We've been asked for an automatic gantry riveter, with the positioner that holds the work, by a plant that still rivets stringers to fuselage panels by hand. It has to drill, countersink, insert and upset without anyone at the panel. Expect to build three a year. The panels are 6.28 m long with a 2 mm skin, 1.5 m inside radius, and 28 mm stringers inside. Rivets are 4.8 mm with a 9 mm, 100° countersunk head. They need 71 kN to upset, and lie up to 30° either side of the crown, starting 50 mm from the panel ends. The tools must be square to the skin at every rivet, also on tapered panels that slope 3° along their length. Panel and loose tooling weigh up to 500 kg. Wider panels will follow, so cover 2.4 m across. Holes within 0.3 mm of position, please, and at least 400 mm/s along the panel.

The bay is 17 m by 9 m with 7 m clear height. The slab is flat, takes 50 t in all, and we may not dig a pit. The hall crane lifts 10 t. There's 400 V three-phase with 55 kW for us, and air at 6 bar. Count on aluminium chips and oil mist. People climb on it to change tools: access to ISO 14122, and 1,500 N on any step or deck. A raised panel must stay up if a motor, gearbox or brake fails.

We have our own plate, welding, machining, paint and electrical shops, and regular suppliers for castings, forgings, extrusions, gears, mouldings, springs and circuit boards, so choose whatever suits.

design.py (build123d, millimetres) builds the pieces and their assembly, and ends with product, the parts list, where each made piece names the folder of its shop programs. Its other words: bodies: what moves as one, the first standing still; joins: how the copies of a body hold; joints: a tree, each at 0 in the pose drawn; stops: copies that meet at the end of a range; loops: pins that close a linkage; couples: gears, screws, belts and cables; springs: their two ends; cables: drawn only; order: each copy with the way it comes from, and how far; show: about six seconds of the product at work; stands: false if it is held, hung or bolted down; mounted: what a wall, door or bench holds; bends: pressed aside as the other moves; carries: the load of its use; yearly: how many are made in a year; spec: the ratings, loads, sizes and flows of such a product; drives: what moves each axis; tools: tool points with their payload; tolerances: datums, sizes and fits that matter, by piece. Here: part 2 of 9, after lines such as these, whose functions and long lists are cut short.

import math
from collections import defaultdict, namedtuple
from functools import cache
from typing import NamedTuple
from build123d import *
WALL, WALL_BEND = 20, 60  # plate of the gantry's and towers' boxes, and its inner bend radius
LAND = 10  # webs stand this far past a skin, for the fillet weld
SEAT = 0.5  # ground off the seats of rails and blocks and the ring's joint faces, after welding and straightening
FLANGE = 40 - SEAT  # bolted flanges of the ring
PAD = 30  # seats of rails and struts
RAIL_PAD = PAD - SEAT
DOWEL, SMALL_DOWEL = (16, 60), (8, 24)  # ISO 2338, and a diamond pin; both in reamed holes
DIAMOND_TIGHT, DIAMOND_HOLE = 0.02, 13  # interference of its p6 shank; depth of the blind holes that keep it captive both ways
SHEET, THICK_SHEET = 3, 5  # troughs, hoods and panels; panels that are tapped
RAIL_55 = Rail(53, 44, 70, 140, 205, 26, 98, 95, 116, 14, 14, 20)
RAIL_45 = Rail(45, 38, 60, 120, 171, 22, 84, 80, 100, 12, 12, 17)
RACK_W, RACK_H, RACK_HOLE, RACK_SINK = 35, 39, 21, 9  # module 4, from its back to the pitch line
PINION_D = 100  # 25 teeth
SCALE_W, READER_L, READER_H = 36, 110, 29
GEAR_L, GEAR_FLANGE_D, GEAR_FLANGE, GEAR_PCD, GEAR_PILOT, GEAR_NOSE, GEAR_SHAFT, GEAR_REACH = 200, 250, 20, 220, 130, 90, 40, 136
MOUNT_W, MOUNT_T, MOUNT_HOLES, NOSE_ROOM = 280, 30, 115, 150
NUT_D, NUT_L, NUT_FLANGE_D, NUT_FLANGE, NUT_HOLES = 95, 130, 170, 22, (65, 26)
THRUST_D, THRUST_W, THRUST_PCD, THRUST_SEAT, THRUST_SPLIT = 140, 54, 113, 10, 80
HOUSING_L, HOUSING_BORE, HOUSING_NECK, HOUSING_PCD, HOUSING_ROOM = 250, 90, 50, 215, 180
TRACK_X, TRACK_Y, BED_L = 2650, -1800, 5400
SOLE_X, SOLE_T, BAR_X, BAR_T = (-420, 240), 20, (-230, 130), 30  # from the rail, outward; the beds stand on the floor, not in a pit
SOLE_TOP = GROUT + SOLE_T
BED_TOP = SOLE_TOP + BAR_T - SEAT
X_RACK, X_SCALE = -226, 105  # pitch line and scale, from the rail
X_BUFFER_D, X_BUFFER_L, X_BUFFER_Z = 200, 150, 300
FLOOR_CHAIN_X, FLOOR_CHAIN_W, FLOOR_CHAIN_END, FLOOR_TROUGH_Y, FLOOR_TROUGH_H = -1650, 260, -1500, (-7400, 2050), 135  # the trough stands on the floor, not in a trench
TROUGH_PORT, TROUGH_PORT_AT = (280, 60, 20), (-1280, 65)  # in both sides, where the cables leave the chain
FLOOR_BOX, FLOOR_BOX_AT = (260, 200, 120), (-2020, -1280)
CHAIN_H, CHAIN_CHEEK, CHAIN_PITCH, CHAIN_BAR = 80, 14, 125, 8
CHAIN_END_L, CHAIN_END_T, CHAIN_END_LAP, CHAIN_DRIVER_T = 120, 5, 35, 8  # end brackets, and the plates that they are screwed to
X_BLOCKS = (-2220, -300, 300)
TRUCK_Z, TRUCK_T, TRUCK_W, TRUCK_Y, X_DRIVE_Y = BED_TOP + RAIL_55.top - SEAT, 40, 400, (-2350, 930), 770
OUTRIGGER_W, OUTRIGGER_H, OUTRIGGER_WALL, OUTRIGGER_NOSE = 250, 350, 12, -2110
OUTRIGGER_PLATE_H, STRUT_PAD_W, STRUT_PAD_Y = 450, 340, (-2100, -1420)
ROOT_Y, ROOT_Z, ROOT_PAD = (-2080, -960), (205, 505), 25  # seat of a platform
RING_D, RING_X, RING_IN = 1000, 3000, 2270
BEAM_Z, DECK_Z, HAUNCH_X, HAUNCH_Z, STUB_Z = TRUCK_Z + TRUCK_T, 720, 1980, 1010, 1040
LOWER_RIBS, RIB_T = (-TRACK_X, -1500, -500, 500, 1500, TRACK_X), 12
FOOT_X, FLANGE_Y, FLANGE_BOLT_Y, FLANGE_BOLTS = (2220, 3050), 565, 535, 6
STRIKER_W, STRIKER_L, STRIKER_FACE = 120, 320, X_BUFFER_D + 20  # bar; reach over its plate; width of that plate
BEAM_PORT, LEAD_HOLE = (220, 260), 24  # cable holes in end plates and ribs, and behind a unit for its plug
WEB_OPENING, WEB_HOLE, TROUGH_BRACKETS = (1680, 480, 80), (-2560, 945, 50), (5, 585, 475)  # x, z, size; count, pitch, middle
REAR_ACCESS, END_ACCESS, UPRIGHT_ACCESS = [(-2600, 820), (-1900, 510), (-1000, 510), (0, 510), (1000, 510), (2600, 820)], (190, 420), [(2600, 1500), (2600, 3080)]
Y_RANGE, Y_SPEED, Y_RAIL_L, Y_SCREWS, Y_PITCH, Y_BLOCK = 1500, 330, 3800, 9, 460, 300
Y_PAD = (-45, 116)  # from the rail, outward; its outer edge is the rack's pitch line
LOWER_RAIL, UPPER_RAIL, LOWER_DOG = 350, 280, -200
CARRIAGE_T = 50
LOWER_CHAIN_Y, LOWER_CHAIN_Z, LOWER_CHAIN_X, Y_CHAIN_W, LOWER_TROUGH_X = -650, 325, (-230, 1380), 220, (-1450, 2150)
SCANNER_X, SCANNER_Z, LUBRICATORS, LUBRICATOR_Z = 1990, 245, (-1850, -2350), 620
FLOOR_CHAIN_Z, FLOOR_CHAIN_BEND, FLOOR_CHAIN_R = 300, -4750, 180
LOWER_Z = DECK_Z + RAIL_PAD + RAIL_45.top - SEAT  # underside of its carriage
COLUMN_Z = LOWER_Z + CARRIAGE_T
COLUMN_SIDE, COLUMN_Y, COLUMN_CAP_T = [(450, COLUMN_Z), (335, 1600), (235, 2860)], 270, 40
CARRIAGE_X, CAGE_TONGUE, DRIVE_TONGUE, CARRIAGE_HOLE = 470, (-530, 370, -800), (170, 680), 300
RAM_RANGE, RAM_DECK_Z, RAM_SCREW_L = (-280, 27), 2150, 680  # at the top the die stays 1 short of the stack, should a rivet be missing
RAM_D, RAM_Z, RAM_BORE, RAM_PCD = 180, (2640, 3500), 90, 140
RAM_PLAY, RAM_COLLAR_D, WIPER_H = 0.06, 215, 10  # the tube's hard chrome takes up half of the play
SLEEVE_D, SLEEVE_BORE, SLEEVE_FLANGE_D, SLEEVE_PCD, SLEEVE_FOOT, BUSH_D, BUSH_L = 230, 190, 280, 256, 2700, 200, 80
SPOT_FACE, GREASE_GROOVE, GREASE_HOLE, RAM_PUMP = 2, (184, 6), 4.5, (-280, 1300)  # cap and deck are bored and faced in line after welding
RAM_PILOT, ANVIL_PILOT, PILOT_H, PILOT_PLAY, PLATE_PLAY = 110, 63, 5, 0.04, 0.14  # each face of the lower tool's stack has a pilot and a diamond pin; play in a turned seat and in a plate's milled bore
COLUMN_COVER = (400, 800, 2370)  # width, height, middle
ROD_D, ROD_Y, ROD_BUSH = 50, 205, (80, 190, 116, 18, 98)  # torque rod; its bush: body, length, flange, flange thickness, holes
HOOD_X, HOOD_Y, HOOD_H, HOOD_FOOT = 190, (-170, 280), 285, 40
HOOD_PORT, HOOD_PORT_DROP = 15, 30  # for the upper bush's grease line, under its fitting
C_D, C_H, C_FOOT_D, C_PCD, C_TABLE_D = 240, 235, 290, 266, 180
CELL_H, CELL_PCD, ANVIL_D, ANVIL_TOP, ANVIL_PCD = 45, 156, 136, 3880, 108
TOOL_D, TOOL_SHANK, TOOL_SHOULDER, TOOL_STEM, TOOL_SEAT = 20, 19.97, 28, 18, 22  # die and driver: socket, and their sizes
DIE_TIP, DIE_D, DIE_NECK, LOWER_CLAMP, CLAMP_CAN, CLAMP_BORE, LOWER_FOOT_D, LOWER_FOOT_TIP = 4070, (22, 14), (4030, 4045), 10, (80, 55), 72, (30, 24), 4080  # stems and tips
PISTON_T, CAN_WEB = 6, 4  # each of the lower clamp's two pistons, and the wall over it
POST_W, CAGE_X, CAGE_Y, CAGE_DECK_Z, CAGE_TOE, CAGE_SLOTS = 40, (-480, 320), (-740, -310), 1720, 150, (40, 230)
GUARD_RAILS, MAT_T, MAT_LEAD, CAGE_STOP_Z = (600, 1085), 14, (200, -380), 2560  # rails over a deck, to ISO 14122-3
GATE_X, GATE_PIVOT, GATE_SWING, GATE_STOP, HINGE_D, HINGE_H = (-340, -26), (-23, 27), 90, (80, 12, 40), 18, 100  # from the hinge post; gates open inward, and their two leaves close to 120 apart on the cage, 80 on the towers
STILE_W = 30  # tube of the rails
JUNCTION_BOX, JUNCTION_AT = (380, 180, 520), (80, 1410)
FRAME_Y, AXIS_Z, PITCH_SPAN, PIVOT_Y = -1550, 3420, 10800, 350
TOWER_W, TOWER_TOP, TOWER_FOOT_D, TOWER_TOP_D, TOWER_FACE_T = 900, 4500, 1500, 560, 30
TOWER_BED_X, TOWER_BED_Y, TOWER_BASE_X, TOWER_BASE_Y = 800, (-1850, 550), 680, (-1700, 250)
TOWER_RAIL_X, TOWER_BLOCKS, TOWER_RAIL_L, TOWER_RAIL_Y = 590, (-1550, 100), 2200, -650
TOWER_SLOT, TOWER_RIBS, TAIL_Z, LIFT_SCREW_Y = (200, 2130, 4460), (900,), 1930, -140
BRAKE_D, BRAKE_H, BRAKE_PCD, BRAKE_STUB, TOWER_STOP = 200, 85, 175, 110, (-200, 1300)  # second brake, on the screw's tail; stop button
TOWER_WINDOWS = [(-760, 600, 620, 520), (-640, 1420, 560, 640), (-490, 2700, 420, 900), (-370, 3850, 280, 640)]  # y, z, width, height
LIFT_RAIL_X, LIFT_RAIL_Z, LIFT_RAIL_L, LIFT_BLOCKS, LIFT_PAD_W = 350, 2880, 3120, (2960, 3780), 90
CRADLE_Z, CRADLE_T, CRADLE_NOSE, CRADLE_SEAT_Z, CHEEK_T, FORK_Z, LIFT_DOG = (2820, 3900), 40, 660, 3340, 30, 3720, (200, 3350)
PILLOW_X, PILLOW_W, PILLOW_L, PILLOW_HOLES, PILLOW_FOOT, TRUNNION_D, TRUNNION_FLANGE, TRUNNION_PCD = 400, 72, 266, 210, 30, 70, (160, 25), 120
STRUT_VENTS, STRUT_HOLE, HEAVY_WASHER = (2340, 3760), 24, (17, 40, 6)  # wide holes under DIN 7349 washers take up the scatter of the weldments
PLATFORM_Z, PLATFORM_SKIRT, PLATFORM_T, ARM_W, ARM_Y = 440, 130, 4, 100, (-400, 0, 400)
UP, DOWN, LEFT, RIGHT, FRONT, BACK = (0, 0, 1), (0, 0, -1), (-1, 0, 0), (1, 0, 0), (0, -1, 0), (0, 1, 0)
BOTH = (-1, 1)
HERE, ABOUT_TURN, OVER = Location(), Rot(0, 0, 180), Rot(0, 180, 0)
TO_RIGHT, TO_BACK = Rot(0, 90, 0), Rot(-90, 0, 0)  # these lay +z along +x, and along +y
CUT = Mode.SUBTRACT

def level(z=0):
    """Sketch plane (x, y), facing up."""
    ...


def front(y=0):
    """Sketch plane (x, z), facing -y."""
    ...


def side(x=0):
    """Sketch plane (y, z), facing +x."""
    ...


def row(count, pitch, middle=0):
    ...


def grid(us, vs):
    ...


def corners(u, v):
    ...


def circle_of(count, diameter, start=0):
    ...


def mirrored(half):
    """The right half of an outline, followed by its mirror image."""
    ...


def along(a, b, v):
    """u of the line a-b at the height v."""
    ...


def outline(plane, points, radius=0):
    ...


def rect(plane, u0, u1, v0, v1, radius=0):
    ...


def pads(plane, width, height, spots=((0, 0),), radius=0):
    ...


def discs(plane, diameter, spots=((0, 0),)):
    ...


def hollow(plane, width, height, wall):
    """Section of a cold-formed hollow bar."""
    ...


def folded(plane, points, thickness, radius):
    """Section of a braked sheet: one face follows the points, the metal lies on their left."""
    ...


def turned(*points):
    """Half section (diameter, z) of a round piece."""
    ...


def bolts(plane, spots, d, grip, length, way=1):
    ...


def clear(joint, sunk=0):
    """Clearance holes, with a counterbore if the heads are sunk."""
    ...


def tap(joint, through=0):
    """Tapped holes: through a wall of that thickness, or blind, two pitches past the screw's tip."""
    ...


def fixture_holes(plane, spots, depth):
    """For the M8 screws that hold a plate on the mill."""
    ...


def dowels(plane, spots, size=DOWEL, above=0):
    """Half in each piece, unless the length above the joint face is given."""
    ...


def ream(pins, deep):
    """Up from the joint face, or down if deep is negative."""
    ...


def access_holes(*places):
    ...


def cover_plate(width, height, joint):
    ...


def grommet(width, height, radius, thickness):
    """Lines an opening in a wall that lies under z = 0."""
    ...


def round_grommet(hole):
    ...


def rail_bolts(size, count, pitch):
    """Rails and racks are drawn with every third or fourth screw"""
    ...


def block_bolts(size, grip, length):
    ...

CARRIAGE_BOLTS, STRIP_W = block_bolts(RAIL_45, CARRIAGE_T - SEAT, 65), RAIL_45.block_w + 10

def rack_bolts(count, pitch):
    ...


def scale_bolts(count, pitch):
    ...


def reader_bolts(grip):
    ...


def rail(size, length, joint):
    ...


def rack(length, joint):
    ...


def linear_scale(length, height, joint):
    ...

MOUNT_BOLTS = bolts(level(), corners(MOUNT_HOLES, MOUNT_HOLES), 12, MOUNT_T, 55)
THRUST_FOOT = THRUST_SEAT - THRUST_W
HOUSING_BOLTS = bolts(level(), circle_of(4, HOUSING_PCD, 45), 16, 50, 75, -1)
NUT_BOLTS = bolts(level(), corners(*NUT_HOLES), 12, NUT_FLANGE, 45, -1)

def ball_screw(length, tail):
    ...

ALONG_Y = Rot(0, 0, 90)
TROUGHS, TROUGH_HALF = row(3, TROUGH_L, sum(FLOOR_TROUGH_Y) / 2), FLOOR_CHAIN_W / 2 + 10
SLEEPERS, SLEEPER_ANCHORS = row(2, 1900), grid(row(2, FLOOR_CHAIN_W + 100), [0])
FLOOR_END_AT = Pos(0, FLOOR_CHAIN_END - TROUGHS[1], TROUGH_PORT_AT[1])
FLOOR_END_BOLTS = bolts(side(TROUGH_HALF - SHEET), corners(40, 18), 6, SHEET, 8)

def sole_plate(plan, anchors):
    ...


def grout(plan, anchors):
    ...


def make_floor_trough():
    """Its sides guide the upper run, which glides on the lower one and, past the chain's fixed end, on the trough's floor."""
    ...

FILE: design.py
@cache
def make_middle_trough():
    y, z = TROUGH_PORT_AT
    with BuildPart() as trough:
        add(make_floor_trough())
        extrude(pads(side(), *TROUGH_PORT[:2], [(y - TROUGHS[1], z)], TROUGH_PORT[2]), TROUGH_HALF, both=True, mode=CUT)
        clear(FLOOR_END_BOLTS.at(FLOOR_END_AT, FLOOR_END_AT * ABOUT_TURN))
    return trough.part


@cache
def make_trough_grommet():
    return grommet(*TROUGH_PORT, SHEET)


@cache
def make_floor_chain_end():
    with BuildPart() as plate:
        extrude(pads(side(TROUGH_HALF - SHEET), CHAIN_END_L, CHAIN_H - 16, radius=8), -6)
        extrude(discs(side(), 24), TROUGH_HALF, mode=CUT)  # for the last link's pin
        tap(FLOOR_END_BOLTS, 6)
    return plate.part


@cache
def make_sleeper():
    with BuildPart() as plate:
        extrude(pads(level(), FLOOR_CHAIN_W + 180, 100, radius=10), SOLE_T)
        extrude(discs(level(), 26, SLEEPER_ANCHORS), SOLE_T, mode=CUT)
    return plate.part


@cache
def make_floor_box():
    width, depth, height = FLOOR_BOX
    with BuildPart() as box:
        extrude(pads(level(), width, depth, radius=12), height)
        extrude(pads(level(), width + 170, 80, radius=12), SOLE_T)
        extrude(discs(level(), 26, SLEEPER_ANCHORS), SOLE_T, mode=CUT)
    return box.part


# ---- Trucks: the origin lies on the floor under the rail

OUTRIGGER_END, OUTRIGGER_TOP = -RING_D / 2 - PAD, BEAM_Z + OUTRIGGER_H
X_DRIVE = (X_RACK - PINION_D / 2, X_DRIVE_Y)
TRUCK_BOLTS = block_bolts(RAIL_55, TRUCK_T - SEAT, 60).at(*[Pos(0, y, BED_TOP) * ALONG_Y for y in X_BLOCKS])
BEAM_BOLTS = bolts(level(BEAM_Z), grid(row(4, 100), [RING_D / 2 + 45]), 20, WALL, 55)
OUTRIGGER_BOLTS = bolts(front(-RING_D / 2), grid((-165, 165), row(3, 160, BEAM_Z + OUTRIGGER_PLATE_H / 2 + 20)), 16, PAD, 50)
STRUT_FOOT_BOLTS = bolts(level(OUTRIGGER_TOP + PAD), grid((-145, 145), row(3, 280, sum(STRUT_PAD_Y) / 2)), 16, PAD + HEAVY_WASHER[2], 60)
ROOT_BOLTS = bolts(side(ROOT_PAD), grid(row(3, 500, sum(ROOT_Y) / 2), (ROOT_Z[0] + 35, ROOT_Z[1] - 30)), 16, WALL, 40)
X_READER_AT = Pos(X_SCALE, X_DRIVE_Y, TRUCK_Z) * ALONG_Y


@cache
def make_truck_plate():
    half, lobe = TRUCK_W / 2, X_DRIVE[0] - MOUNT_W / 2 - 15
    with BuildPart() as plate:
        extrude(outline(level(TRUCK_Z), [(-half, TRUCK_Y[0]), (half, TRUCK_Y[0]), (half, TRUCK_Y[1]), (lobe, TRUCK_Y[1]), (lobe, RING_D / 2 + 90), (-half, RING_D / 2 - 140)], 30), TRUCK_T)
        extrude(discs(level(TRUCK_Z), NOSE_ROOM, [X_DRIVE]), TRUCK_T, mode=CUT)
        extrude(rect(level(TRUCK_Z), -RAIL_55.block_w / 2 - 5, RAIL_55.block_w / 2 + 5, *TRUCK_Y), SEAT, mode=CUT)
        clear(TRUCK_BOLTS)
        clear(reader_bolts(TRUCK_T).at(X_READER_AT))
        tap(BEAM_BOLTS, TRUCK_T)
        tap(MOUNT_BOLTS.at(Pos(*X_DRIVE, BEAM_Z)), TRUCK_T)
    return plate.part


@cache
def make_mirrored_truck_plate():
    return mirror(make_truck_plate(), Plane.YZ)


@cache
def make_outrigger():
    with BuildPart() as tube:
        extrude(hollow(front(OUTRIGGER_END).shift_origin((0, OUTRIGGER_END, BEAM_Z + OUTRIGGER_H / 2)), OUTRIGGER_W, OUTRIGGER_H, OUTRIGGER_WALL), OUTRIGGER_END - OUTRIGGER_NOSE)
    return tube.part


@cache
def make_outrigger_cap():
    with BuildPart() as plate:
        extrude(pads(front(OUTRIGGER_NOSE), OUTRIGGER_W - 8, OUTRIGGER_H - 8, [(0, BEAM_Z + OUTRIGGER_H / 2)], 20), OUTRIGGER_WALL)
        extrude(discs(front(OUTRIGGER_NOSE), 30, [(0, BEAM_Z + 60)]), OUTRIGGER_WALL, mode=CUT)  # vent
    return plate.part


@cache
def make_outrigger_plate():
    with BuildPart() as plate:
        extrude(rect(front(-RING_D / 2), -TRUCK_W / 2, TRUCK_W / 2, BEAM_Z, BEAM_Z + OUTRIGGER_PLATE_H), PAD)
        clear(OUTRIGGER_BOLTS)
    return plate.part


@cache
def make_outrigger_pad():
    with BuildPart() as plate:
        extrude(rect(level(OUTRIGGER_TOP), -STRUT_PAD_W / 2, STRUT_PAD_W / 2, *STRUT_PAD_Y, 15), PAD)
        tap(STRUT_FOOT_BOLTS, PAD)
    return plate.part


@cache
def make_platform_pad():
    with BuildPart() as plate:
        extrude(rect(side(), *ROOT_Y, *ROOT_Z, 15), ROOT_PAD)
        tap(ROOT_BOLTS, ROOT_PAD)
    return plate.part


# ---- Lower beam

INSIDE = RING_D / 2 - WALL
AT_TRACKS = [Pos(s * TRACK_X, 0, 0) for s in BOTH]
FOOT_JOINT_AT = Pos(sum(FOOT_X) / 2, 0, STUB_Z + FLANGE)
FOOT_BOLTS = bolts(level(), grid(row(FLANGE_BOLTS, 145), (-FLANGE_BOLT_Y, FLANGE_BOLT_Y)), 20, FLANGE, 75)
FOOT_DOWELS = dowels(level(), [(s * 290, s * FLANGE_BOLT_Y) for s in BOTH])
LOWER_TROUGH_BOLTS = bolts(front(-RING_D / 2), grid(row(6, 680, sum(LOWER_TROUGH_X) / 2), [LOWER_CHAIN_Z + 45]), 8, SHEET, 16)
TROUGH_BRACKET_BOLTS = bolts(front(), grid([35], (BEAM_Z + 45, BEAM_Z + 115)), 8, THICK_SHEET, 20)
TROUGH_BRACKETS_AT = [Pos(x, -RING_D / 2, 0) for x in row(*TROUGH_BRACKETS)]
REAR_ACCESS_AT = [Pos(x, RING_D / 2, z) * TO_BACK for x, z in REAR_ACCESS]
TAB_BOLTS = bolts(front(), grid((-75, 75), [0]), 6, 6, 16)
SCANNERS_AT = [turn * Pos(s * SCANNER_X, -RING_D / 2, SCANNER_Z) for turn in (HERE, ABOUT_TURN) for s in BOTH]
LUBRICATORS_AT = [Pos(x, -RING_D / 2, LUBRICATOR_Z) for x in LUBRICATORS]
FLOOR_CHAIN_BOLTS = bolts(front(-RING_D / 2), grid((FLOOR_CHAIN_X - 155, FLOOR_CHAIN_X + 155), [FLOOR_CHAIN_Z]), 10, 10, 25)
Y_RAIL_BOLTS, Y_RACK_BOLTS, Y_SCALE_BOLTS = rail_bolts(RAIL_45, Y_SCREWS, Y_PITCH), rack_bolts(Y_SCREWS, Y_PITCH), scale_bolts(Y_SCREWS, Y_PITCH)
Y_SCALE = Y_PAD[1] - RACK_HOLE


def lower_web(y):
    with BuildPart() as plate:
        extrude(outline(front(y), mirrored([(RING_X, BEAM_Z + WALL), (RING_X, STUB_Z), (RING_IN - LAND, STUB_Z), (RING_IN - LAND, HAUNCH_Z), (HAUNCH_X - 4, DECK_Z + LAND)])), WALL)
        extrude(discs(front(y), LEAD_HOLE, grid((-SCANNER_X, SCANNER_X), [SCANNER_Z])), WALL, mode=CUT)
        tap(TAB_BOLTS.at(*SCANNERS_AT), WALL)
    return plate.part


@cache
def make_lower_front_web():
    with BuildPart() as plate:
        add(lower_web(-INSIDE))
        for joint in (OUTRIGGER_BOLTS.at(*AT_TRACKS), LOWER_TROUGH_BOLTS, TROUGH_BRACKET_BOLTS.at(*TROUGH_BRACKETS_AT), TAB_BOLTS.at(*LUBRICATORS_AT), FLOOR_CHAIN_BOLTS):
            tap(joint, WALL)
        extrude(discs(front(-INSIDE), LEAD_HOLE, grid(LUBRICATORS, [LUBRICATOR_Z])), WALL, mode=CUT)
        extrude(pads(front(-INSIDE), 240, 60, [(FLOOR_CHAIN_X, FLOOR_CHAIN_Z)], 20), WALL, mode=CUT)  # cables from the floor chain
        extrude(pads(front(-INSIDE), 200, 90, [(LOWER_CHAIN_X[0] - 300, LOWER_CHAIN_Z + 120)], 30), WALL, mode=CUT)  # cables to the lower head
        extrude(pads(front(-INSIDE), WEB_OPENING[2], WEB_OPENING[2], [WEB_OPENING[:2]], 20), WALL, mode=CUT)
        extrude(discs(front(-INSIDE), WEB_HOLE[2], [WEB_HOLE[:2]]), WALL, mode=CUT)
    return plate.part


@cache
def make_lower_rear_web():
    with BuildPart() as plate:
        add(lower_web(RING_D / 2))
        access_holes(*REAR_ACCESS_AT)
    return plate.part


@cache
def make_lower_bottom():
    edge, lug = RING_D / 2, RING_D / 2 + 90
    with BuildPart() as plate:
        extrude(outline(level(BEAM_Z), mirrored([(RING_X, -edge), (RING_X, edge), (TRACK_X + TRUCK_W / 2, edge), (TRACK_X + TRUCK_W / 2, lug), (TRACK_X - TRUCK_W / 2, lug), (TRACK_X - TRUCK_W / 2, edge)])), WALL)
        extrude(pads(level(BEAM_Z), 170, 150, grid((-TRACK_X, TRACK_X), X_BLOCKS[1:]), 20), WALL, mode=CUT)  # over the heads of the block screws
        clear(BEAM_BOLTS.at(*AT_TRACKS))
    return plate.part


@cache
def make_lower_deck():
    with BuildPart() as skin:
        extrude(folded(front(), mirrored([(RING_IN + 26, STUB_Z - 4), (HAUNCH_X, DECK_Z)]), WALL, WALL_BEND), INSIDE, both=True)
    return skin.part


def rib(half, z0, z1, ports, size=BEAM_PORT, thickness=RIB_T):
    """A diaphragm across x, its corners clipped to clear the long welds."""
    with BuildPart() as plate:
        extrude(outline(side(), mirrored([(half - 30, z0), (half, z0 + 30), (half, z1 - 30), (half - 30, z1)])), thickness / 2, both=True)
        extrude(pads(side(), *size, ports, 50), thickness, both=True, mode=CUT)
    return plate.part


PORT_Z = BEAM_Z + 280


@cache
def make_lower_rib():
    return rib(INSIDE, BEAM_Z + WALL, DECK_Z - WALL, grid((-270, 0, 270), [PORT_Z]))


def end_access(s, x):
    return Pos(s * x, *END_ACCESS) * Rot(0, 0, -s * 90) * TO_BACK


@cache
def make_lower_end():
    with BuildPart() as plate:
        extrude(rect(side(), -INSIDE, INSIDE, BEAM_Z + WALL, STUB_Z), WALL / 2, both=True)
        extrude(pads(side(), *BEAM_PORT, [(-270, PORT_Z)], 50), WALL, both=True, mode=CUT)
        access_holes(end_access(1, WALL / 2))
    return plate.part


def ring_flange(span, joint, pins, way):
    """The origin lies in the middle of the joint face; way is 1 for the upper plate, -1 for the lower. The dowel holes are reamed once the heads are in line."""
    with BuildPart() as plate:
        extrude(pads(level(), span[1] - span[0], 2 * FLANGE_Y, radius=20), way * FLANGE)
        extrude(pads(level(), 380, 560, radius=80), way * FLANGE, mode=CUT)
        clear(joint) if way > 0 else tap(joint, FLANGE)
        ream(pins, way * FLANGE)
    return plate.part


@cache
def make_stub_flange():
    return ring_flange(FOOT_X, FOOT_BOLTS, FOOT_DOWELS, -1)


@cache
def make_striker():
    with BuildPart() as bar:
        extrude(pads(front(), STRIKER_W, STRIKER_W), STRIKER_L - WALL)
    return bar.part


@cache
def make_striker_plate():
    """Stands in front of the chain's trough, and meets the buffer's whole face."""
    half = STRIKER_FACE / 2
    with BuildPart() as plate:
        extrude(rect(front(), -half, half, BEAM_Z + WALL, X_BUFFER_Z + half), -WALL)
    return plate.part


@cache
def make_y_pad():
    """Carries a rail, and beside it the rack or the scale; its top lies on z = 0."""
    with BuildPart() as bar:
        extrude(rect(side(), *Y_PAD, -RAIL_PAD, 0), Y_RAIL_L / 2, both=True)
        tap(Y_RAIL_BOLTS, PAD)
        tap(Y_SCALE_BOLTS.at(Pos(0, Y_SCALE, 0)), PAD)
    return bar.part


@cache
def make_y_rail():
    return rail(RAIL_45, Y_RAIL_L, Y_RAIL_BOLTS)


@cache
def make_y_rack():
    return rack(Y_RAIL_L, Y_RACK_BOLTS)


@cache
def make_y_scale():
    return linear_scale(Y_RAIL_L, RAIL_45.top - SEAT - READER_H - 1, Y_SCALE_BOLTS)


# ---- Lower head: carriage and column

COLUMN_TOP = COLUMN_SIDE[-1][1]
CAP_Z = COLUMN_TOP + COLUMN_CAP_T
COLUMN_IN = COLUMN_Y - WALL
COLUMN_WEB = mirrored([(x + LAND, z) for x, z in COLUMN_SIDE])
LOWER_DRIVE_Y = LOWER_RAIL + Y_PAD[1] + PINION_D / 2
LOWER_BLOCK_BOLTS = CARRIAGE_BOLTS.at(*[Pos(*spot, DECK_Z + RAIL_PAD) for spot in corners(Y_BLOCK, LOWER_RAIL)])
LOWER_READER_AT = Pos(0, -LOWER_RAIL - Y_SCALE, LOWER_Z)
CAGE_BOLTS = bolts(level(COLUMN_Z), grid((-330, -50, 230), [CAGE_Y[0] - 15]), 10, 10, 30)
CAGE_DECK_BOLTS = bolts(front(-COLUMN_Y), grid((-200, 200), [CAGE_DECK_Z + 80]), 10, 4, 20)
JUNCTION_BOLTS = bolts(front(), corners(JUNCTION_BOX[0] / 2 - 30, JUNCTION_BOX[2] / 2 + 15), 8, 4, 20)
JUNCTION_PLACE = Pos(JUNCTION_AT[0], -COLUMN_Y, JUNCTION_AT[1])
RAM_DRIVE_AT = Pos(0, 0, RAM_DECK_Z) * OVER * ABOUT_TURN
RAM_HOUSING_BOLTS = HOUSING_BOLTS.through(CARRIAGE_T - SPOT_FACE, 70)
RAM_PUMP_AT = Pos(RAM_PUMP[0], COLUMN_Y, RAM_PUMP[1]) * ABOUT_TURN
COLUMN_COVERS_AT = [turn * Pos(0, COLUMN_Y, COLUMN_COVER[2]) * TO_BACK for turn in (HERE, ABOUT_TURN)]
COLUMN_COVER_BOLTS = bolts(level(), corners(COLUMN_COVER[0] / 2 - 14, COLUMN_COVER[1] / 2 - 14), 6, SHEET, 16)
SLEEVE_SEAT = CAP_Z - SPOT_FACE
SLEEVE_BOLTS = bolts(level(SLEEVE_SEAT), circle_of(6, SLEEVE_PCD), 12, PAD, 55)
ROD_BUSH_BOLTS = bolts(level(), circle_of(4, ROD_BUSH[4], 45), 8, ROD_BUSH[3], 35)
HOOD_BOLTS = bolts(level(CAP_Z), grid((-HOOD_X - HOOD_FOOT / 2 - 2, HOOD_X + HOOD_FOOT / 2 + 2), (-120, 230)), 6, SHEET, 16)
RAM_BOLTS = bolts(level(RAM_Z[1]), circle_of(6, RAM_PCD), 12, PAD - 13, 40)
C_BOLTS = bolts(level(RAM_Z[1] + PAD), circle_of(6, C_PCD), 10, 20, 45)
C_TOP = RAM_Z[1] + PAD + C_H
CELL_BOLTS = bolts(level(C_TOP), circle_of(4, CELL_PCD, 45), 10, 20, 35)
ANVIL_Z = C_TOP + CELL_H
ANVIL_BOLTS = bolts(level(ANVIL_Z), circle_of(2, ANVIL_PCD), 16, ANVIL_TOP - ANVIL_Z, 90)
RAM_DOWEL, C_DOWEL, CELL_DOWEL, ANVIL_DOWEL = (dowels(level(z), [(circle / 2, 0)], SMALL_DOWEL).at(Rot(0, 0, turn)) for z, circle, turn in
                                               ((RAM_Z[1], RAM_PCD, 30), (RAM_Z[1] + PAD, C_PCD, 30), (C_TOP, CELL_PCD, 90), (ANVIL_Z, ANVIL_PCD, 60)))
CAN_BOLTS = bolts(level(ANVIL_TOP), circle_of(2, ANVIL_PCD, 90), 5, 10, 20)
ROD_FOOT = COLUMN_TOP - RAM_RANGE[1]
ROD_BOLT = bolts(level(RAM_Z[1]), [(0, ROD_Y)], 16, PAD, 55)
RAM_NUT_AT = Pos(0, 0, RAM_Z[0])


@cache
def make_lower_carriage():
    (left, right, nose), (half, tail), edge = CAGE_TONGUE, DRIVE_TONGUE, RING_D / 2 - LAND
    with BuildPart() as plate:
        extrude(outline(level(LOWER_Z), [(left, nose), (right, nose), (CARRIAGE_X, -edge), (CARRIAGE_X, edge), (half, edge), (half, tail), (-half, tail), (-half, edge), (-CARRIAGE_X, edge), (-CARRIAGE_X, -edge), (left, -edge - 100)], 25), CARRIAGE_T)
        extrude(discs(level(LOWER_Z), CARRIAGE_HOLE), CARRIAGE_T, mode=CUT)
        extrude(discs(level(LOWER_Z), NOSE_ROOM, [(0, LOWER_DRIVE_Y)]), CARRIAGE_T, mode=CUT)
        extrude(pads(level(LOWER_Z), 140, 160, [(-340, LOWER_CHAIN_Y + 40)], 40), CARRIAGE_T, mode=CUT)  # cables from the chain
        extrude(pads(level(LOWER_Z), 2 * CARRIAGE_X, STRIP_W, grid([0], (-LOWER_RAIL, LOWER_RAIL))), SEAT, mode=CUT)
        clear(LOWER_BLOCK_BOLTS)
        clear(reader_bolts(CARRIAGE_T).at(LOWER_READER_AT))
        tap(MOUNT_BOLTS.at(Pos(0, LOWER_DRIVE_Y, COLUMN_Z)), CARRIAGE_T)
        tap(CAGE_BOLTS)
    return plate.part


@cache
def make_column_front():
    with BuildPart() as plate:
        extrude(outline(front(-COLUMN_IN), COLUMN_WEB), WALL)
        extrude(pads(front(-COLUMN_IN), 300, 140, [(0, COLUMN_Z + 150)], 50), WALL, mode=CUT)
        extrude(pads(front(-COLUMN_IN), 220, 480, [(0, 2500)], 60), WALL, mode=CUT)
        tap(CAGE_DECK_BOLTS, WALL)
        tap(COLUMN_COVER_BOLTS.at(COLUMN_COVERS_AT[1]), WALL)
        tap(JUNCTION_BOLTS.at(JUNCTION_PLACE), WALL)
    return plate.part


@cache
def make_column_rear():
    with BuildPart() as plate:
        extrude(outline(front(COLUMN_Y), COLUMN_WEB), WALL)
        extrude(pads(front(COLUMN_Y), 340, 1090, [(0, 1570)], 80), WALL, mode=CUT)  # service opening
        extrude(pads(front(COLUMN_Y), 220, 480, [(0, 2500)], 60), WALL, mode=CUT)
        tap(COLUMN_COVER_BOLTS.at(COLUMN_COVERS_AT[0]), WALL)
        tap(TAB_BOLTS.at(RAM_PUMP_AT), WALL)
    return plate.part


@cache
def make_column_cover():
    """A fixed guard over the ram's screw and collar."""
    return cover_plate(*COLUMN_COVER[:2], COLUMN_COVER_BOLTS)


@cache
def make_column_side():
    foot, knee, top = COLUMN_SIDE
    with BuildPart() as skin:
        extrude(folded(front(), [(along(foot, knee, COLUMN_Z + 4), COLUMN_Z + 4), knee, top], WALL, WALL_BEND), COLUMN_IN, both=True)
        for z in (1100, 1350, 1900, 2450):
            a, b = (foot, knee) if z < knee[1] else (knee, top)
            extrude(discs(Plane((along(a, b, z), 0, z), (0, 1, 0), (b[1] - a[1], 0, a[0] - b[0])), 60), -WALL, mode=CUT)  # hand and hose holes
    return skin.part


@cache
def make_ram_deck():
    """Its bore centres the thrust bearing under the ram's guide."""
    under = level(RAM_DECK_Z - SPOT_FACE)
    with BuildPart() as plate:
        extrude(pads(under, 2 * round(along(*COLUMN_SIDE[1:], RAM_DECK_Z + CARRIAGE_T) - WALL - 2), 2 * COLUMN_IN), CARRIAGE_T)
        extrude(discs(under, THRUST_D + PILOT_PLAY), CARRIAGE_T, mode=CUT)
        extrude(discs(under, GEAR_FLANGE_D + 4), SPOT_FACE, mode=CUT)
        fixture_holes(under, corners(165, 150), CARRIAGE_T)
        clear(RAM_HOUSING_BOLTS.at(RAM_DRIVE_AT))
    return plate.part


@cache
def make_column_cap():
    with BuildPart() as plate:
        extrude(pads(level(COLUMN_TOP), 2 * COLUMN_SIDE[-1][0] + 24, 2 * COLUMN_Y + 50, radius=20), COLUMN_CAP_T)
        extrude(discs(level(COLUMN_TOP), SLEEVE_D), COLUMN_CAP_T, mode=CUT)
        extrude(discs(level(CAP_Z), SLEEVE_FLANGE_D + 4), -SPOT_FACE, mode=CUT)
        fixture_holes(level(COLUMN_TOP), corners(165, 150), COLUMN_CAP_T)
        extrude(discs(level(COLUMN_TOP), ROD_D + 10, [(0, ROD_Y)]), COLUMN_CAP_T, mode=CUT)
        tap(SLEEVE_BOLTS, COLUMN_CAP_T)
        tap(ROD_BUSH_BOLTS.at(Pos(0, ROD_Y, CAP_Z)))
        tap(HOOD_BOLTS)
    return plate.part


def chain_end_bolts(width):
    return bolts(level(), corners(CHAIN_END_L / 2 - 20, width / 2 + CHAIN_END_LAP - 14), 6, CHAIN_END_T, 12)


LOWER_CHAIN_END_AT = Pos(LOWER_CHAIN_X[0] + 110, LOWER_CHAIN_Y, LOWER_Z - CHAIN_DRIVER_T) * OVER


@cache
def make_lower_chain_driver():
    with BuildPart() as plate:
        extrude(pads(Plane(LOWER_CHAIN_END_AT), CHAIN_END_L, Y_CHAIN_W + 2 * CHAIN_END_LAP, radius=10), -CHAIN_DRIVER_T)
        tap(chain_end_bolts(Y_CHAIN_W).at(LOWER_CHAIN_END_AT), CHAIN_DRIVER_T)
    return plate.part


# ---- Lower ram and tool

SLEEVE_TOP = RAM_Z[1] + RAM_RANGE[0]
BUSH_Z = (SLEEVE_FOOT + 2, SLEEVE_TOP - WIPER_H - BUSH_L - 2)
GREASE_PORTS = bolts(side(-SLEEVE_D / 2), [(0, z + BUSH_L / 2) for z in BUSH_Z], 8, 0, 0, -1)
HOOD_PORT_AT = Pos(-HOOD_X, 0, GREASE_PORTS.seats[1].position.Z - HOOD_PORT_DROP) * ABOUT_TURN * TO_RIGHT


@cache
def make_ram_screw():
    return ball_screw(RAM_SCREW_L, 0)


@cache
def make_ram_sleeve():
    spigot, seat = SLEEVE_D - PLATE_PLAY, SLEEVE_SEAT
    with BuildPart() as sleeve:
        revolve(turned((BUSH_D + 2, SLEEVE_FOOT), (SLEEVE_D - 2, SLEEVE_FOOT), (spigot, SLEEVE_FOOT + 1), (spigot, seat), (SLEEVE_FLANGE_D, seat), (SLEEVE_FLANGE_D, seat + PAD), (SLEEVE_D, seat + PAD),
                       (SLEEVE_D, SLEEVE_TOP - 1), (SLEEVE_D - 2, SLEEVE_TOP), (BUSH_D + 2, SLEEVE_TOP), (BUSH_D, SLEEVE_TOP - 1), (BUSH_D, BUSH_Z[1]), (SLEEVE_BORE, BUSH_Z[1]),
                       (SLEEVE_BORE, BUSH_Z[0] + BUSH_L), (BUSH_D, BUSH_Z[0] + BUSH_L), (BUSH_D, SLEEVE_FOOT + 1)), Axis.Z)
        clear(SLEEVE_BOLTS)
        tap(GREASE_PORTS, WALL)
    return sleeve.part


@cache
def make_ram_bush():
    """Honed to the chromed tube. Slips into the sleeve, and is bonded there with retaining compound while the tube holds both in line, its grease hole on the sleeve's port."""
    outside = BUSH_D - 0.1
    with BuildPart() as bush:
        revolve(turned((RAM_D + 2, 0), (outside - 2, 0), (outside, 1), (outside, BUSH_L - 1), (outside - 2, BUSH_L), (RAM_D + 2, BUSH_L), (RAM_D, BUSH_L - 1), (RAM_D, 1)), Axis.Z)
        extrude(discs(level(BUSH_L / 2), GREASE_GROOVE[0]), GREASE_GROOVE[1] / 2, both=True, mode=CUT)
        extrude(discs(side(), GREASE_HOLE, [(0, BUSH_L / 2)]), -BUSH_D, mode=CUT)
    return bush.part


def fitting(d, stem, body, length, bore):
    """A screw-in connector for a hose; its shoulder lies on z = 0."""
    with BuildPart() as part:
        extrude(discs(level(), d), -stem)
        extrude(discs(level(), body), length)
        extrude(pads(level(length), body, 2, grid([0], row(2, body))), -length / 2, mode=CUT)  # spanner flats
        Hole(bore / 2)
    return part.part


@cache
def make_grease_fitting():
    return fitting(GREASE_PORTS.d, 8, 13, 18, 3)


@cache
def make_ram_wiper():
    foot, case = BUSH_Z[1] + BUSH_L, BUSH_D + 0.08
    with BuildPart() as wiper:
        revolve(turned((RAM_D + 4, foot), (case, foot), (case, foot + WIPER_H - 3), (RAM_D + 6, foot + WIPER_H - 3), (RAM_D - RAM_PLAY, foot + WIPER_H)), Axis.Z)
    return wiper.part


def pilot(diameter, z, way, play=PILOT_PLAY):
    """Corners of a spigot, from its root to its chamfered tip."""
    d = diameter - play
    return [(d, z), (d, z + way * (PILOT_H - 1)), (d - 2, z + way * PILOT_H)]


def pilot_seat(diameter, z):
    """Corners of the recess for it, from the axis to its chamfered mouth."""
    return [(0, z - PILOT_H - 1), (diameter, z - PILOT_H - 1), (diameter, z - 1), (diameter + 2, z)]


@cache
def make_ram_tube():
    """Its collar meets the sleeve at the top of the stroke."""
    (foot, top), outside, collar = RAM_Z, RAM_D - RAM_PLAY, SLEEVE_FOOT - RAM_RANGE[1]
    with BuildPart() as tube:
        revolve(turned((NUT_D + 2, foot), (RAM_COLLAR_D - 2, foot), (RAM_COLLAR_D, foot + 1), (RAM_COLLAR_D, collar), (outside + 2, collar), (outside, collar + 1), (outside, top - 1), (outside - 2, top),
                       *pilot(RAM_PILOT, top, 1, PLATE_PLAY), (RAM_BORE, top + PILOT_H), (RAM_BORE, foot + NUT_L + 5), (NUT_D, foot + NUT_L + 5), (NUT_D, foot + 1)), Axis.Z)
        tap(NUT_BOLTS.at(RAM_NUT_AT))
        tap(RAM_BOLTS)
        ream(RAM_DOWEL, -DIAMOND_HOLE)
    return tube.part


@cache
def make_ram_head():
    with BuildPart() as plate:
        with BuildSketch(level(RAM_Z[1])):
            Circle(C_FOOT_D / 2 + 5)
            Rectangle(90, ROD_Y + 45, align=(Align.CENTER, Align.MIN))
        extrude(amount=PAD)
        extrude(discs(level(RAM_Z[1]), RAM_PILOT), PAD, mode=CUT)
        clear(RAM_BOLTS, 13)
        clear(ROD_BOLT)
        tap(C_BOLTS, PAD)
        ream(RAM_DOWEL, DIAMOND_HOLE)
        ream(C_DOWEL, -DIAMOND_HOLE)
    return plate.part


@cache
def make_torque_rod():
    with BuildPart() as rod:
        extrude(discs(level(ROD_FOOT), ROD_D, [(0, ROD_Y)]), RAM_Z[1] - ROD_FOOT)
        tap(ROD_BOLT)
    return rod.part


@cache
def make_rod_bush():
    body, length, flange, thick, _ = ROD_BUSH
    with BuildPart() as bush:
        extrude(discs(level(), flange), thick)
        extrude(discs(level(), body), length)
        Hole(ROD_D / 2 + 0.03)
        clear(ROD_BUSH_BOLTS)
    return bush.part


@cache
def make_ram_hood():
    top, (near, far), gap = CAP_Z + HOOD_H, HOOD_Y, SHEET + 5
    with BuildPart() as hood:
        extrude(folded(front(far - gap), [(HOOD_X + HOOD_FOOT, CAP_Z + SHEET), (HOOD_X, CAP_Z + SHEET), (HOOD_X, top), (-HOOD_X, top), (-HOOD_X, CAP_Z + SHEET), (-HOOD_X - HOOD_FOOT, CAP_Z + SHEET)], SHEET, 4), far - near - 2 * gap)
        extrude(folded(side(), [(far, CAP_Z + 2), (far, top), (near, top), (near, CAP_Z + 2)], SHEET, 4), HOOD_X - gap, both=True)
        extrude(discs(level(top), SLEEVE_D + 6), -SHEET, mode=CUT)
        extrude(discs(level(top), ROD_D + 10, [(0, ROD_Y)]), -SHEET, mode=CUT)
        extrude(discs(Plane(HOOD_PORT_AT), HOOD_PORT), -SHEET, mode=CUT)
        clear(HOOD_BOLTS)
    return hood.part


@cache
def make_hood_grommet():
    return round_grommet(HOOD_PORT)


@cache
def make_c_actuator_case():
    foot = RAM_Z[1] + PAD
    with BuildPart() as case:
        revolve(turned((0, foot - PILOT_H), *pilot(RAM_PILOT, foot, -1, PLATE_PLAY)[::-1], (C_FOOT_D, foot), (C_FOOT_D, foot + 20), (C_D, foot + 20), (C_D, C_TOP - 70), (C_D - 30, C_TOP - 5), (C_TABLE_D + 0.1, C_TOP - 5), (C_TABLE_D + 0.1, C_TOP - 30),
                       (C_TABLE_D + 12, C_TOP - 36), (C_TABLE_D + 0.1, C_TOP - 42), (C_TABLE_D + 0.1, C_TOP - 60.1), (0, C_TOP - 60.1)), Axis.Z)
        extrude(discs(front(), 30, [(0, foot + 90)]), C_D / 2 + 25)  # keyed socket
        clear(C_BOLTS)
        ream(C_DOWEL, DIAMOND_HOLE)
    return case.part


@cache
def make_c_actuator_table():
    with BuildPart() as table:
        revolve(turned(*pilot_seat(RAM_PILOT, C_TOP), (C_TABLE_D, C_TOP), (C_TABLE_D, C_TOP - 30), (C_TABLE_D + 11.9, C_TOP - 36), (C_TABLE_D, C_TOP - 42), (C_TABLE_D, C_TOP - 60), (0, C_TOP - 60)), Axis.Z)
        tap(CELL_BOLTS, 20)
        ream(CELL_DOWEL, -DIAMOND_HOLE)
    return table.part


@cache
def make_anvil_load_cell():
    flange = C_TOP + CELL_BOLTS.grip
    with BuildPart() as cell:
        revolve(turned(*pilot_seat(ANVIL_PILOT, ANVIL_Z), (ANVIL_D, ANVIL_Z), (ANVIL_D, flange), (C_TABLE_D, flange), (C_TABLE_D, C_TOP), *pilot(RAM_PILOT, C_TOP, -1), (0, C_TOP - PILOT_H)), Axis.Z)
        clear(CELL_BOLTS)
        tap(ANVIL_BOLTS, 26)
        ream(CELL_DOWEL, DIAMOND_HOLE)
        ream(ANVIL_DOWEL, -DIAMOND_HOLE)
    return cell.part

@cache
def make_anvil():
    """The straight tool, for stringers. Cranked ones, for the flanges of frames, would go on the same pilot, dowel and two bolts."""
    foot, top, floor = ANVIL_Z, ANVIL_TOP, ANVIL_TOP - TOOL_SEAT - 2
    with BuildPart() as anvil:
        revolve(turned((0, floor), (TOOL_D, floor), (TOOL_D, top - 1), (TOOL_D + 2, top), (ANVIL_D - 2, top), (ANVIL_D, top - 1), (ANVIL_D, foot + 1), (ANVIL_D - 2, foot),
                       *pilot(ANVIL_PILOT, foot, -1), (0, foot - PILOT_H)), Axis.Z)
        clear(ANVIL_BOLTS)
        tap(CAN_BOLTS)
        ream(ANVIL_DOWEL, DIAMOND_HOLE)
    return anvil.part


@cache
def make_die():
    """It bears on its shoulder, and the clamp's can keeps it down."""
    foot, seat, shank, tip = ANVIL_TOP - TOOL_SEAT, ANVIL_TOP, TOOL_SHANK, DIE_D[1]
    with BuildPart() as die:
        revolve(turned((0, foot), (shank - 1, foot), (shank, foot + 0.5), (shank, seat - 0.6), (shank + 1.2, seat), (TOOL_SHOULDER, seat), (TOOL_SHOULDER, seat + 8), (DIE_D[0], seat + 11),
                       *zip(DIE_D, DIE_NECK), (tip, DIE_TIP - 0.5), (tip - 1, DIE_TIP), (0, DIE_TIP)), Axis.Z)
    return die.part


CAN_TOP = ANVIL_TOP + CLAMP_CAN[1]
PISTON_TOPS = [CAN_TOP - CAN_WEB - k * (PISTON_T + LOWER_CLAMP + CAN_WEB) for k in (1, 0)]


@cache
def make_clamp_can():
    low, seat, (bore, stem, rod) = PISTON_TOPS[0], ANVIL_TOP, (CLAMP_BORE + 0.1, DIE_D[0] + 0.2, LOWER_FOOT_D[0] + 0.1)
    with BuildPart() as can:
        extrude(discs(level(seat), CLAMP_CAN[0]), CLAMP_CAN[1])
        extrude(pads(level(seat), 30, ANVIL_PCD + 16, radius=6), CAN_BOLTS.grip)
        revolve(turned((0, seat), (TOOL_SHOULDER + 0.2, seat), (TOOL_SHOULDER + 0.2, seat + 8.2), (stem, seat + 11.2), (stem, low), (rod, low), (rod, CAN_TOP), (0, CAN_TOP)), Axis.Z, mode=CUT)
        for top in PISTON_TOPS:
            extrude(discs(level(top), bore), -PISTON_T - LOWER_CLAMP, mode=CUT)
        clear(CAN_BOLTS)
    return can.part


@cache
def make_clamp_piston():
    """Its hollow rod is the inner clamp foot. It pushes harder than the upper clamp, and so fixes the panel's height."""
    (low, high), (rod, foot), tip, neck = PISTON_TOPS, LOWER_FOOT_D, LOWER_FOOT_TIP, [z + LOWER_CLAMP + 2 for z in DIE_NECK]
    bore, mouth = (d + 0.2 for d in DIE_D)
    with BuildPart() as piston:
        revolve(turned((bore, low - PISTON_T), (CLAMP_BORE, low - PISTON_T), (CLAMP_BORE, low), (rod, low), (rod, high - PISTON_T), (CLAMP_BORE, high - PISTON_T), (CLAMP_BORE, high), (rod, high),
                       *zip(LOWER_FOOT_D, neck), (foot, tip - 0.5), (foot - 1, tip), (mouth, tip), (mouth, neck[1]), (bore, neck[0])), Axis.Z)
    return piston.part


# ---- Cage for changing the lower tool

CAGE_FOOT_Z = COLUMN_Z + CAGE_BOLTS.grip
CAGE_IN = (CAGE_X[0] + POST_W / 2, CAGE_X[1] - POST_W / 2)
CAGE_FACE = CAGE_Y[0] - POST_W / 2
POST_H = GUARD_RAILS[1] + POST_W / 2
CAGE_TOP = CAGE_DECK_Z + POST_H
CAGE_STOP_AT = side(CAGE_IN[0] + LAND).location * Pos(CAGE_Y[1], CAGE_STOP_Z)


def square_tube(length, width=POST_W, wall=3):
    with BuildPart() as tube:
        extrude(hollow(level(), width, width, wall), length)
    return tube.part


def tray(x0, x1, y0, y1, top, skirt, thickness, edges="LRFB"):
    """A braked deck with skirts turned down on the left, right, front and back edges named."""
    gap, low = 2.5 * thickness + 1, top - skirt
    across = [(x1, low)] * ("R" in edges) + [(x1, top), (x0, top)] + [(x0, low)] * ("L" in edges)
    lengthwise = [(y1, low)] * ("B" in edges) + [(y1, top), (y0, top)] + [(y0, low)] * ("F" in edges)
    left, right, near, far = (gap * (edge in edges) for edge in "LRFB")
    with BuildPart() as deck:
        extrude(folded(front(y1 - far), across, thickness, 1.5 * thickness), y1 - y0 - near - far)
        extrude(folded(side(x0 + left), lengthwise, thickness, 1.5 * thickness), x1 - x0 - left - right)
    return deck.part


def toe_tray(x0, x1, y0, y1, floor, toe, thickness):
    """A braked deck with toe boards turned up all round."""
    return mirror(tray(x0, x1, y0, y1, floor - thickness, toe + thickness, thickness), level(floor - thickness), mode=Mode.PRIVATE)


@cache
def make_cage_foot():
    with BuildPart() as plate:
        extrude(rect(level(COLUMN_Z), CAGE_X[0] - 35, CAGE_X[1] + 35, CAGE_FACE - STILE_W - 8, CAGE_Y[0] + 35, 8), CAGE_BOLTS.grip)
        clear(CAGE_BOLTS)
    return plate.part


@cache
def make_cage_deck():
    with BuildPart() as deck:
        add(toe_tray(*CAGE_IN, CAGE_FACE, -COLUMN_Y, CAGE_DECK_Z, CAGE_TOE, PLATFORM_T))
        extrude(pads(front(CAGE_FACE), 90, 40, grid(CAGE_SLOTS, [CAGE_DECK_Z + 90]), 10), -PLATFORM_T, mode=CUT)
        extrude(discs(level(CAGE_DECK_Z), LEAD_HOLE, [MAT_LEAD]), -PLATFORM_T, mode=CUT)
        clear(CAGE_DECK_BOLTS)
    return deck.part


@cache
def make_safety_mat():
    """No drive has torque while someone stands on it."""
    with BuildPart() as mat:
        extrude(rect(level(CAGE_DECK_Z), CAGE_IN[0] + 12, CAGE_IN[1] - 12, CAGE_FACE + 12, -COLUMN_Y - 12, 10), MAT_T)
    return mat.part


@cache
def make_button_pad():
    with BuildPart() as pad:
        extrude(pads(level(), STILE_W, 120), -LAND)
        tap(STOP_BUTTON_BOLTS, LAND)
    return pad.part


@cache
def make_cage_post():
    return square_tube(CAGE_TOP - CAGE_FOOT_Z)


@cache
def make_cage_rear_post():
    return square_tube(POST_H + PLATFORM_T)


@cache
def make_cage_side_rail():
    return square_tube(CAGE_Y[1] - CAGE_Y[0] - POST_W, STILE_W)


@cache
def make_junction_box():
    w, d, h = JUNCTION_BOX
    with BuildPart() as box:
        extrude(pads(front(), w, h, radius=8), d - 20)
        extrude(pads(front(20 - d), w - 16, h - 16, radius=8), 20)  # lid
        extrude(discs(front(-d), 36, [(0, -h / 2 + 110)]), 12)  # lock
        extrude(pads(front(), 30, h + 60, grid((30 - w / 2, w / 2 - 30), [0])), JUNCTION_BOLTS.grip)
        clear(JUNCTION_BOLTS)
    return box.part


# ---- Self-closing gate of the cage and the service decks: the origin lies on the deck, in the middle of the hinge post

GATE_HINGES = (GUARD_RAILS[0] + 70, GUARD_RAILS[1] - 70)


@cache
def make_gate_stile():
    return square_tube(GUARD_RAILS[1] - GUARD_RAILS[0] + POST_W)


@cache
def make_gate_bar():
    return square_tube(GATE_X[1] - GATE_X[0] - 2 * POST_W, STILE_W)


@cache
def make_gate_stop():
    length, thick, height = GATE_STOP
    with BuildPart() as bar:
        extrude(rect(level(), 0, length, -thick, 0), height / 2, both=True)
    return bar.part


@cache
def make_hinge_post_leaf():
    x, y = GATE_PIVOT
    with BuildPart() as leaf:
        extrude(rect(level(), x, x + 37, POST_W / 2, y), HINGE_H / 2, both=True)
        extrude(discs(level(), HINGE_D, [GATE_PIVOT]), HINGE_H / 2, both=True)
        extrude(discs(level(), HINGE_D + 0.4, [GATE_PIVOT]), HINGE_H / 4 + 0.05, both=True, mode=CUT)
        extrude(discs(level(), 8, [GATE_PIVOT]), HINGE_H / 2, both=True)
    return leaf.part


@cache
def make_hinge_gate_leaf():
    x, y = GATE_PIVOT
    with BuildPart() as leaf:
        extrude(rect(level(), x - 37, x, POST_W / 2, y), HINGE_H / 4, both=True)
        extrude(discs(level(), HINGE_D, [GATE_PIVOT]), HINGE_H / 4, both=True)
        extrude(rect(level(), x - 6, x, y, y + HINGE_D), HINGE_H / 4, both=True)  # meets the other leaf when the gate is open
        extrude(discs(level(), 8.1, [GATE_PIVOT]), HINGE_H, both=True, mode=CUT)
    return leaf.part


# ---- Towers

TOWER_Z = SOLE_TOP + RAIL_PAD + RAIL_45.top - SEAT
TOWER_FOOT = TOWER_Z + CARRIAGE_T
TOWER_IN = TOWER_W / 2 - WALL
TOWER_BACK = [(-TOWER_FOOT_D, TOWER_FOOT), (-TOWER_TOP_D, TOWER_TOP)]
TOWER_ANCHORS = grid((40 - TOWER_BED_X, TOWER_BED_X - 40), row(4, 740, sum(TOWER_BED_Y) / 2))
TOWER_BOLTS = CARRIAGE_BOLTS.at(*[Pos(*spot, SOLE_TOP + RAIL_PAD) * ALONG_Y for spot in grid((-TOWER_RAIL_X, TOWER_RAIL_X), TOWER_BLOCKS)])
TOWER_RAIL_BOLTS, LIFT_RAIL_BOLTS = rail_bolts(RAIL_45, 6, 420), rail_bolts(RAIL_45, 8, 430)
LIFT_DRIVE_AT = Pos(0, LIFT_SCREW_Y, TOWER_TOP + CARRIAGE_T)
TAIL_BOLTS = bolts(level(), corners(55.5, 55.5), 14, 20, 45)
TAIL_AT = Pos(0, LIFT_SCREW_Y, TAIL_Z)
TAIL_H = 50
BRAKE_AT = Pos(0, LIFT_SCREW_Y, TAIL_Z - PAD)
BRAKE_BOLTS = bolts(level(), circle_of(6, BRAKE_PCD), 8, BRAKE_H, 100, -1)
STOP_BUTTON_BOLTS = bolts(level(), grid([0], (-44, 44)), 5, 4, 12)
LIFT_SCREW_L = TOWER_TOP + CARRIAGE_T + THRUST_FOOT - TAIL_Z - TAIL_H
ON_FACE = Plane((0, 0, 0), UP, BACK).location  # x up the tower, z out of its face
CRADLE_Y = RAIL_PAD + RAIL_45.top - SEAT
CRADLE_BOLTS = block_bolts(RAIL_45, CRADLE_T - SEAT, 55).at(*[Pos(x, RAIL_PAD, z) * ON_FACE for x, z in grid((-LIFT_RAIL_X, LIFT_RAIL_X), LIFT_BLOCKS)])
LIFT_NUT_AT = Pos(0, LIFT_SCREW_Y, FORK_Z)
PILLOW_BOLTS = bolts(level(CRADLE_SEAT_Z - AXIS_Z), grid([PILLOW_X], (-PILLOW_HOLES / 2, PILLOW_HOLES / 2)), 20, PILLOW_FOOT, 55)
PIVOT_AT = Pos(0, PIVOT_Y, AXIS_Z)


TOWER_PLAN = (-TOWER_BED_X, TOWER_BED_X, *TOWER_BED_Y, 30)


@cache
def make_tower_bed():
    return sole_plate(TOWER_PLAN, TOWER_ANCHORS)


@cache
def make_tower_grout():
    return grout(TOWER_PLAN, TOWER_ANCHORS)


@cache
def make_plinth_block():
    """Stands under the fixed tower where the sliding one has a guide block."""
    with BuildPart() as part:
        extrude(rect(front(), -80, 80, SOLE_TOP, TOWER_Z + SEAT), 80, both=True)
        tap(CARRIAGE_BOLTS.at(Pos(0, 0, SOLE_TOP + RAIL_PAD) * ALONG_Y))
    return part.part


def rail_pad(length, joint):
    with BuildPart() as bar:
        extrude(rect(side(), -LIFT_PAD_W / 2, LIFT_PAD_W / 2, -RAIL_PAD, 0), length / 2, both=True)
        tap(joint, PAD)
    return bar.part


@cache
def make_slide_pad():
    return rail_pad(TOWER_RAIL_L, TOWER_RAIL_BOLTS)


@cache
def make_slide_rail():
    return rail(RAIL_45, TOWER_RAIL_L, TOWER_RAIL_BOLTS)


@cache
def make_lift_pad():
    return rail_pad(LIFT_RAIL_L, LIFT_RAIL_BOLTS)


@cache
def make_lift_rail():
    return rail(RAIL_45, LIFT_RAIL_L, LIFT_RAIL_BOLTS)


@cache
def make_tower_base():
    with BuildPart() as plate:
        extrude(rect(level(TOWER_Z), -TOWER_BASE_X, TOWER_BASE_X, *TOWER_BASE_Y, 40), CARRIAGE_T)
        extrude(pads(level(TOWER_Z), 600, 900, [(0, -TOWER_FOOT_D / 2)], 100), CARRIAGE_T, mode=CUT)
        extrude(pads(level(TOWER_Z), 2 * (TOWER_BASE_X - TOWER_RAIL_X), TOWER_BASE_Y[1] - TOWER_BASE_Y[0], grid((-TOWER_RAIL_X, TOWER_RAIL_X), [sum(TOWER_BASE_Y) / 2])), SEAT, mode=CUT)
        clear(TOWER_BOLTS)
    return plate.part


@cache
def make_tower_face():
    width, low, high = TOWER_SLOT
    with BuildPart() as plate:
        extrude(rect(front(), -TOWER_W / 2, TOWER_W / 2, TOWER_FOOT, TOWER_TOP), TOWER_FACE_T)
        extrude(rect(front(), -width / 2, width / 2, low, high, 20), TOWER_FACE_T, mode=CUT)
        extrude(pads(front(), 220, 380, [(0, 1250), (0, 560)], 80), TOWER_FACE_T, mode=CUT)
    return plate.part


@cache
def make_tower_side():
    with BuildPart() as plate:
        extrude(outline(side(), [(-TOWER_FACE_T, TOWER_FOOT), (-TOWER_FACE_T, TOWER_TOP), *reversed(TOWER_BACK)]), WALL / 2, both=True)
        for y, z, width, height in TOWER_WINDOWS:
            extrude(pads(side(), width, height, [(y, z)], 110), WALL, both=True, mode=CUT)
        tap(STOP_BUTTON_BOLTS.at(side(WALL / 2).location * Pos(*TOWER_STOP)), WALL)
    return plate.part


@cache
def make_tower_back():
    (y0, z0), (y1, z1) = TOWER_BACK
    slope, length = Plane((0, y0 + LAND, z0), RIGHT, (0, z0 - z1, y1 - y0)), math.hypot(y1 - y0, z1 - z0)
    with BuildPart() as plate:
        extrude(rect(slope, -TOWER_IN, TOWER_IN, 6, length - 1), -WALL)
        extrude(pads(slope, 460, 800, grid([0], (1300, 2500, 3700)), 120), -WALL, mode=CUT)
    return plate.part


def tower_rib(z, thickness):
    with BuildPart() as plate:
        extrude(rect(level(z), -TOWER_IN, TOWER_IN, round(along(*TOWER_BACK, z)) + 40, -TOWER_FACE_T), -thickness)
        extrude(pads(level(z), 500, 450, [(0, -620)], 100), -thickness, mode=CUT)
    return plate.part


@cache
def make_tower_rib():
    return tower_rib(TOWER_RIBS[0] + RIB_T + 60, RIB_T)


@cache
def make_tail_deck():
    with BuildPart() as plate:
        add(tower_rib(TAIL_Z, PAD))
        extrude(discs(Plane(TAIL_AT), 60), -PAD, mode=CUT)
        tap(TAIL_BOLTS.at(TAIL_AT), PAD)
        tap(BRAKE_BOLTS.at(BRAKE_AT), PAD)
    return plate.part


@cache
def make_tower_top():
    with BuildPart() as plate:
        extrude(rect(level(TOWER_TOP), -TOWER_W / 2 - 20, TOWER_W / 2 + 20, -TOWER_TOP_D - 20, 20, 20), CARRIAGE_T)
        extrude(discs(level(TOWER_TOP), HOUSING_ROOM, [(0, LIFT_SCREW_Y)]), CARRIAGE_T, mode=CUT)
        clear(HOUSING_BOLTS.at(LIFT_DRIVE_AT))
    return plate.part
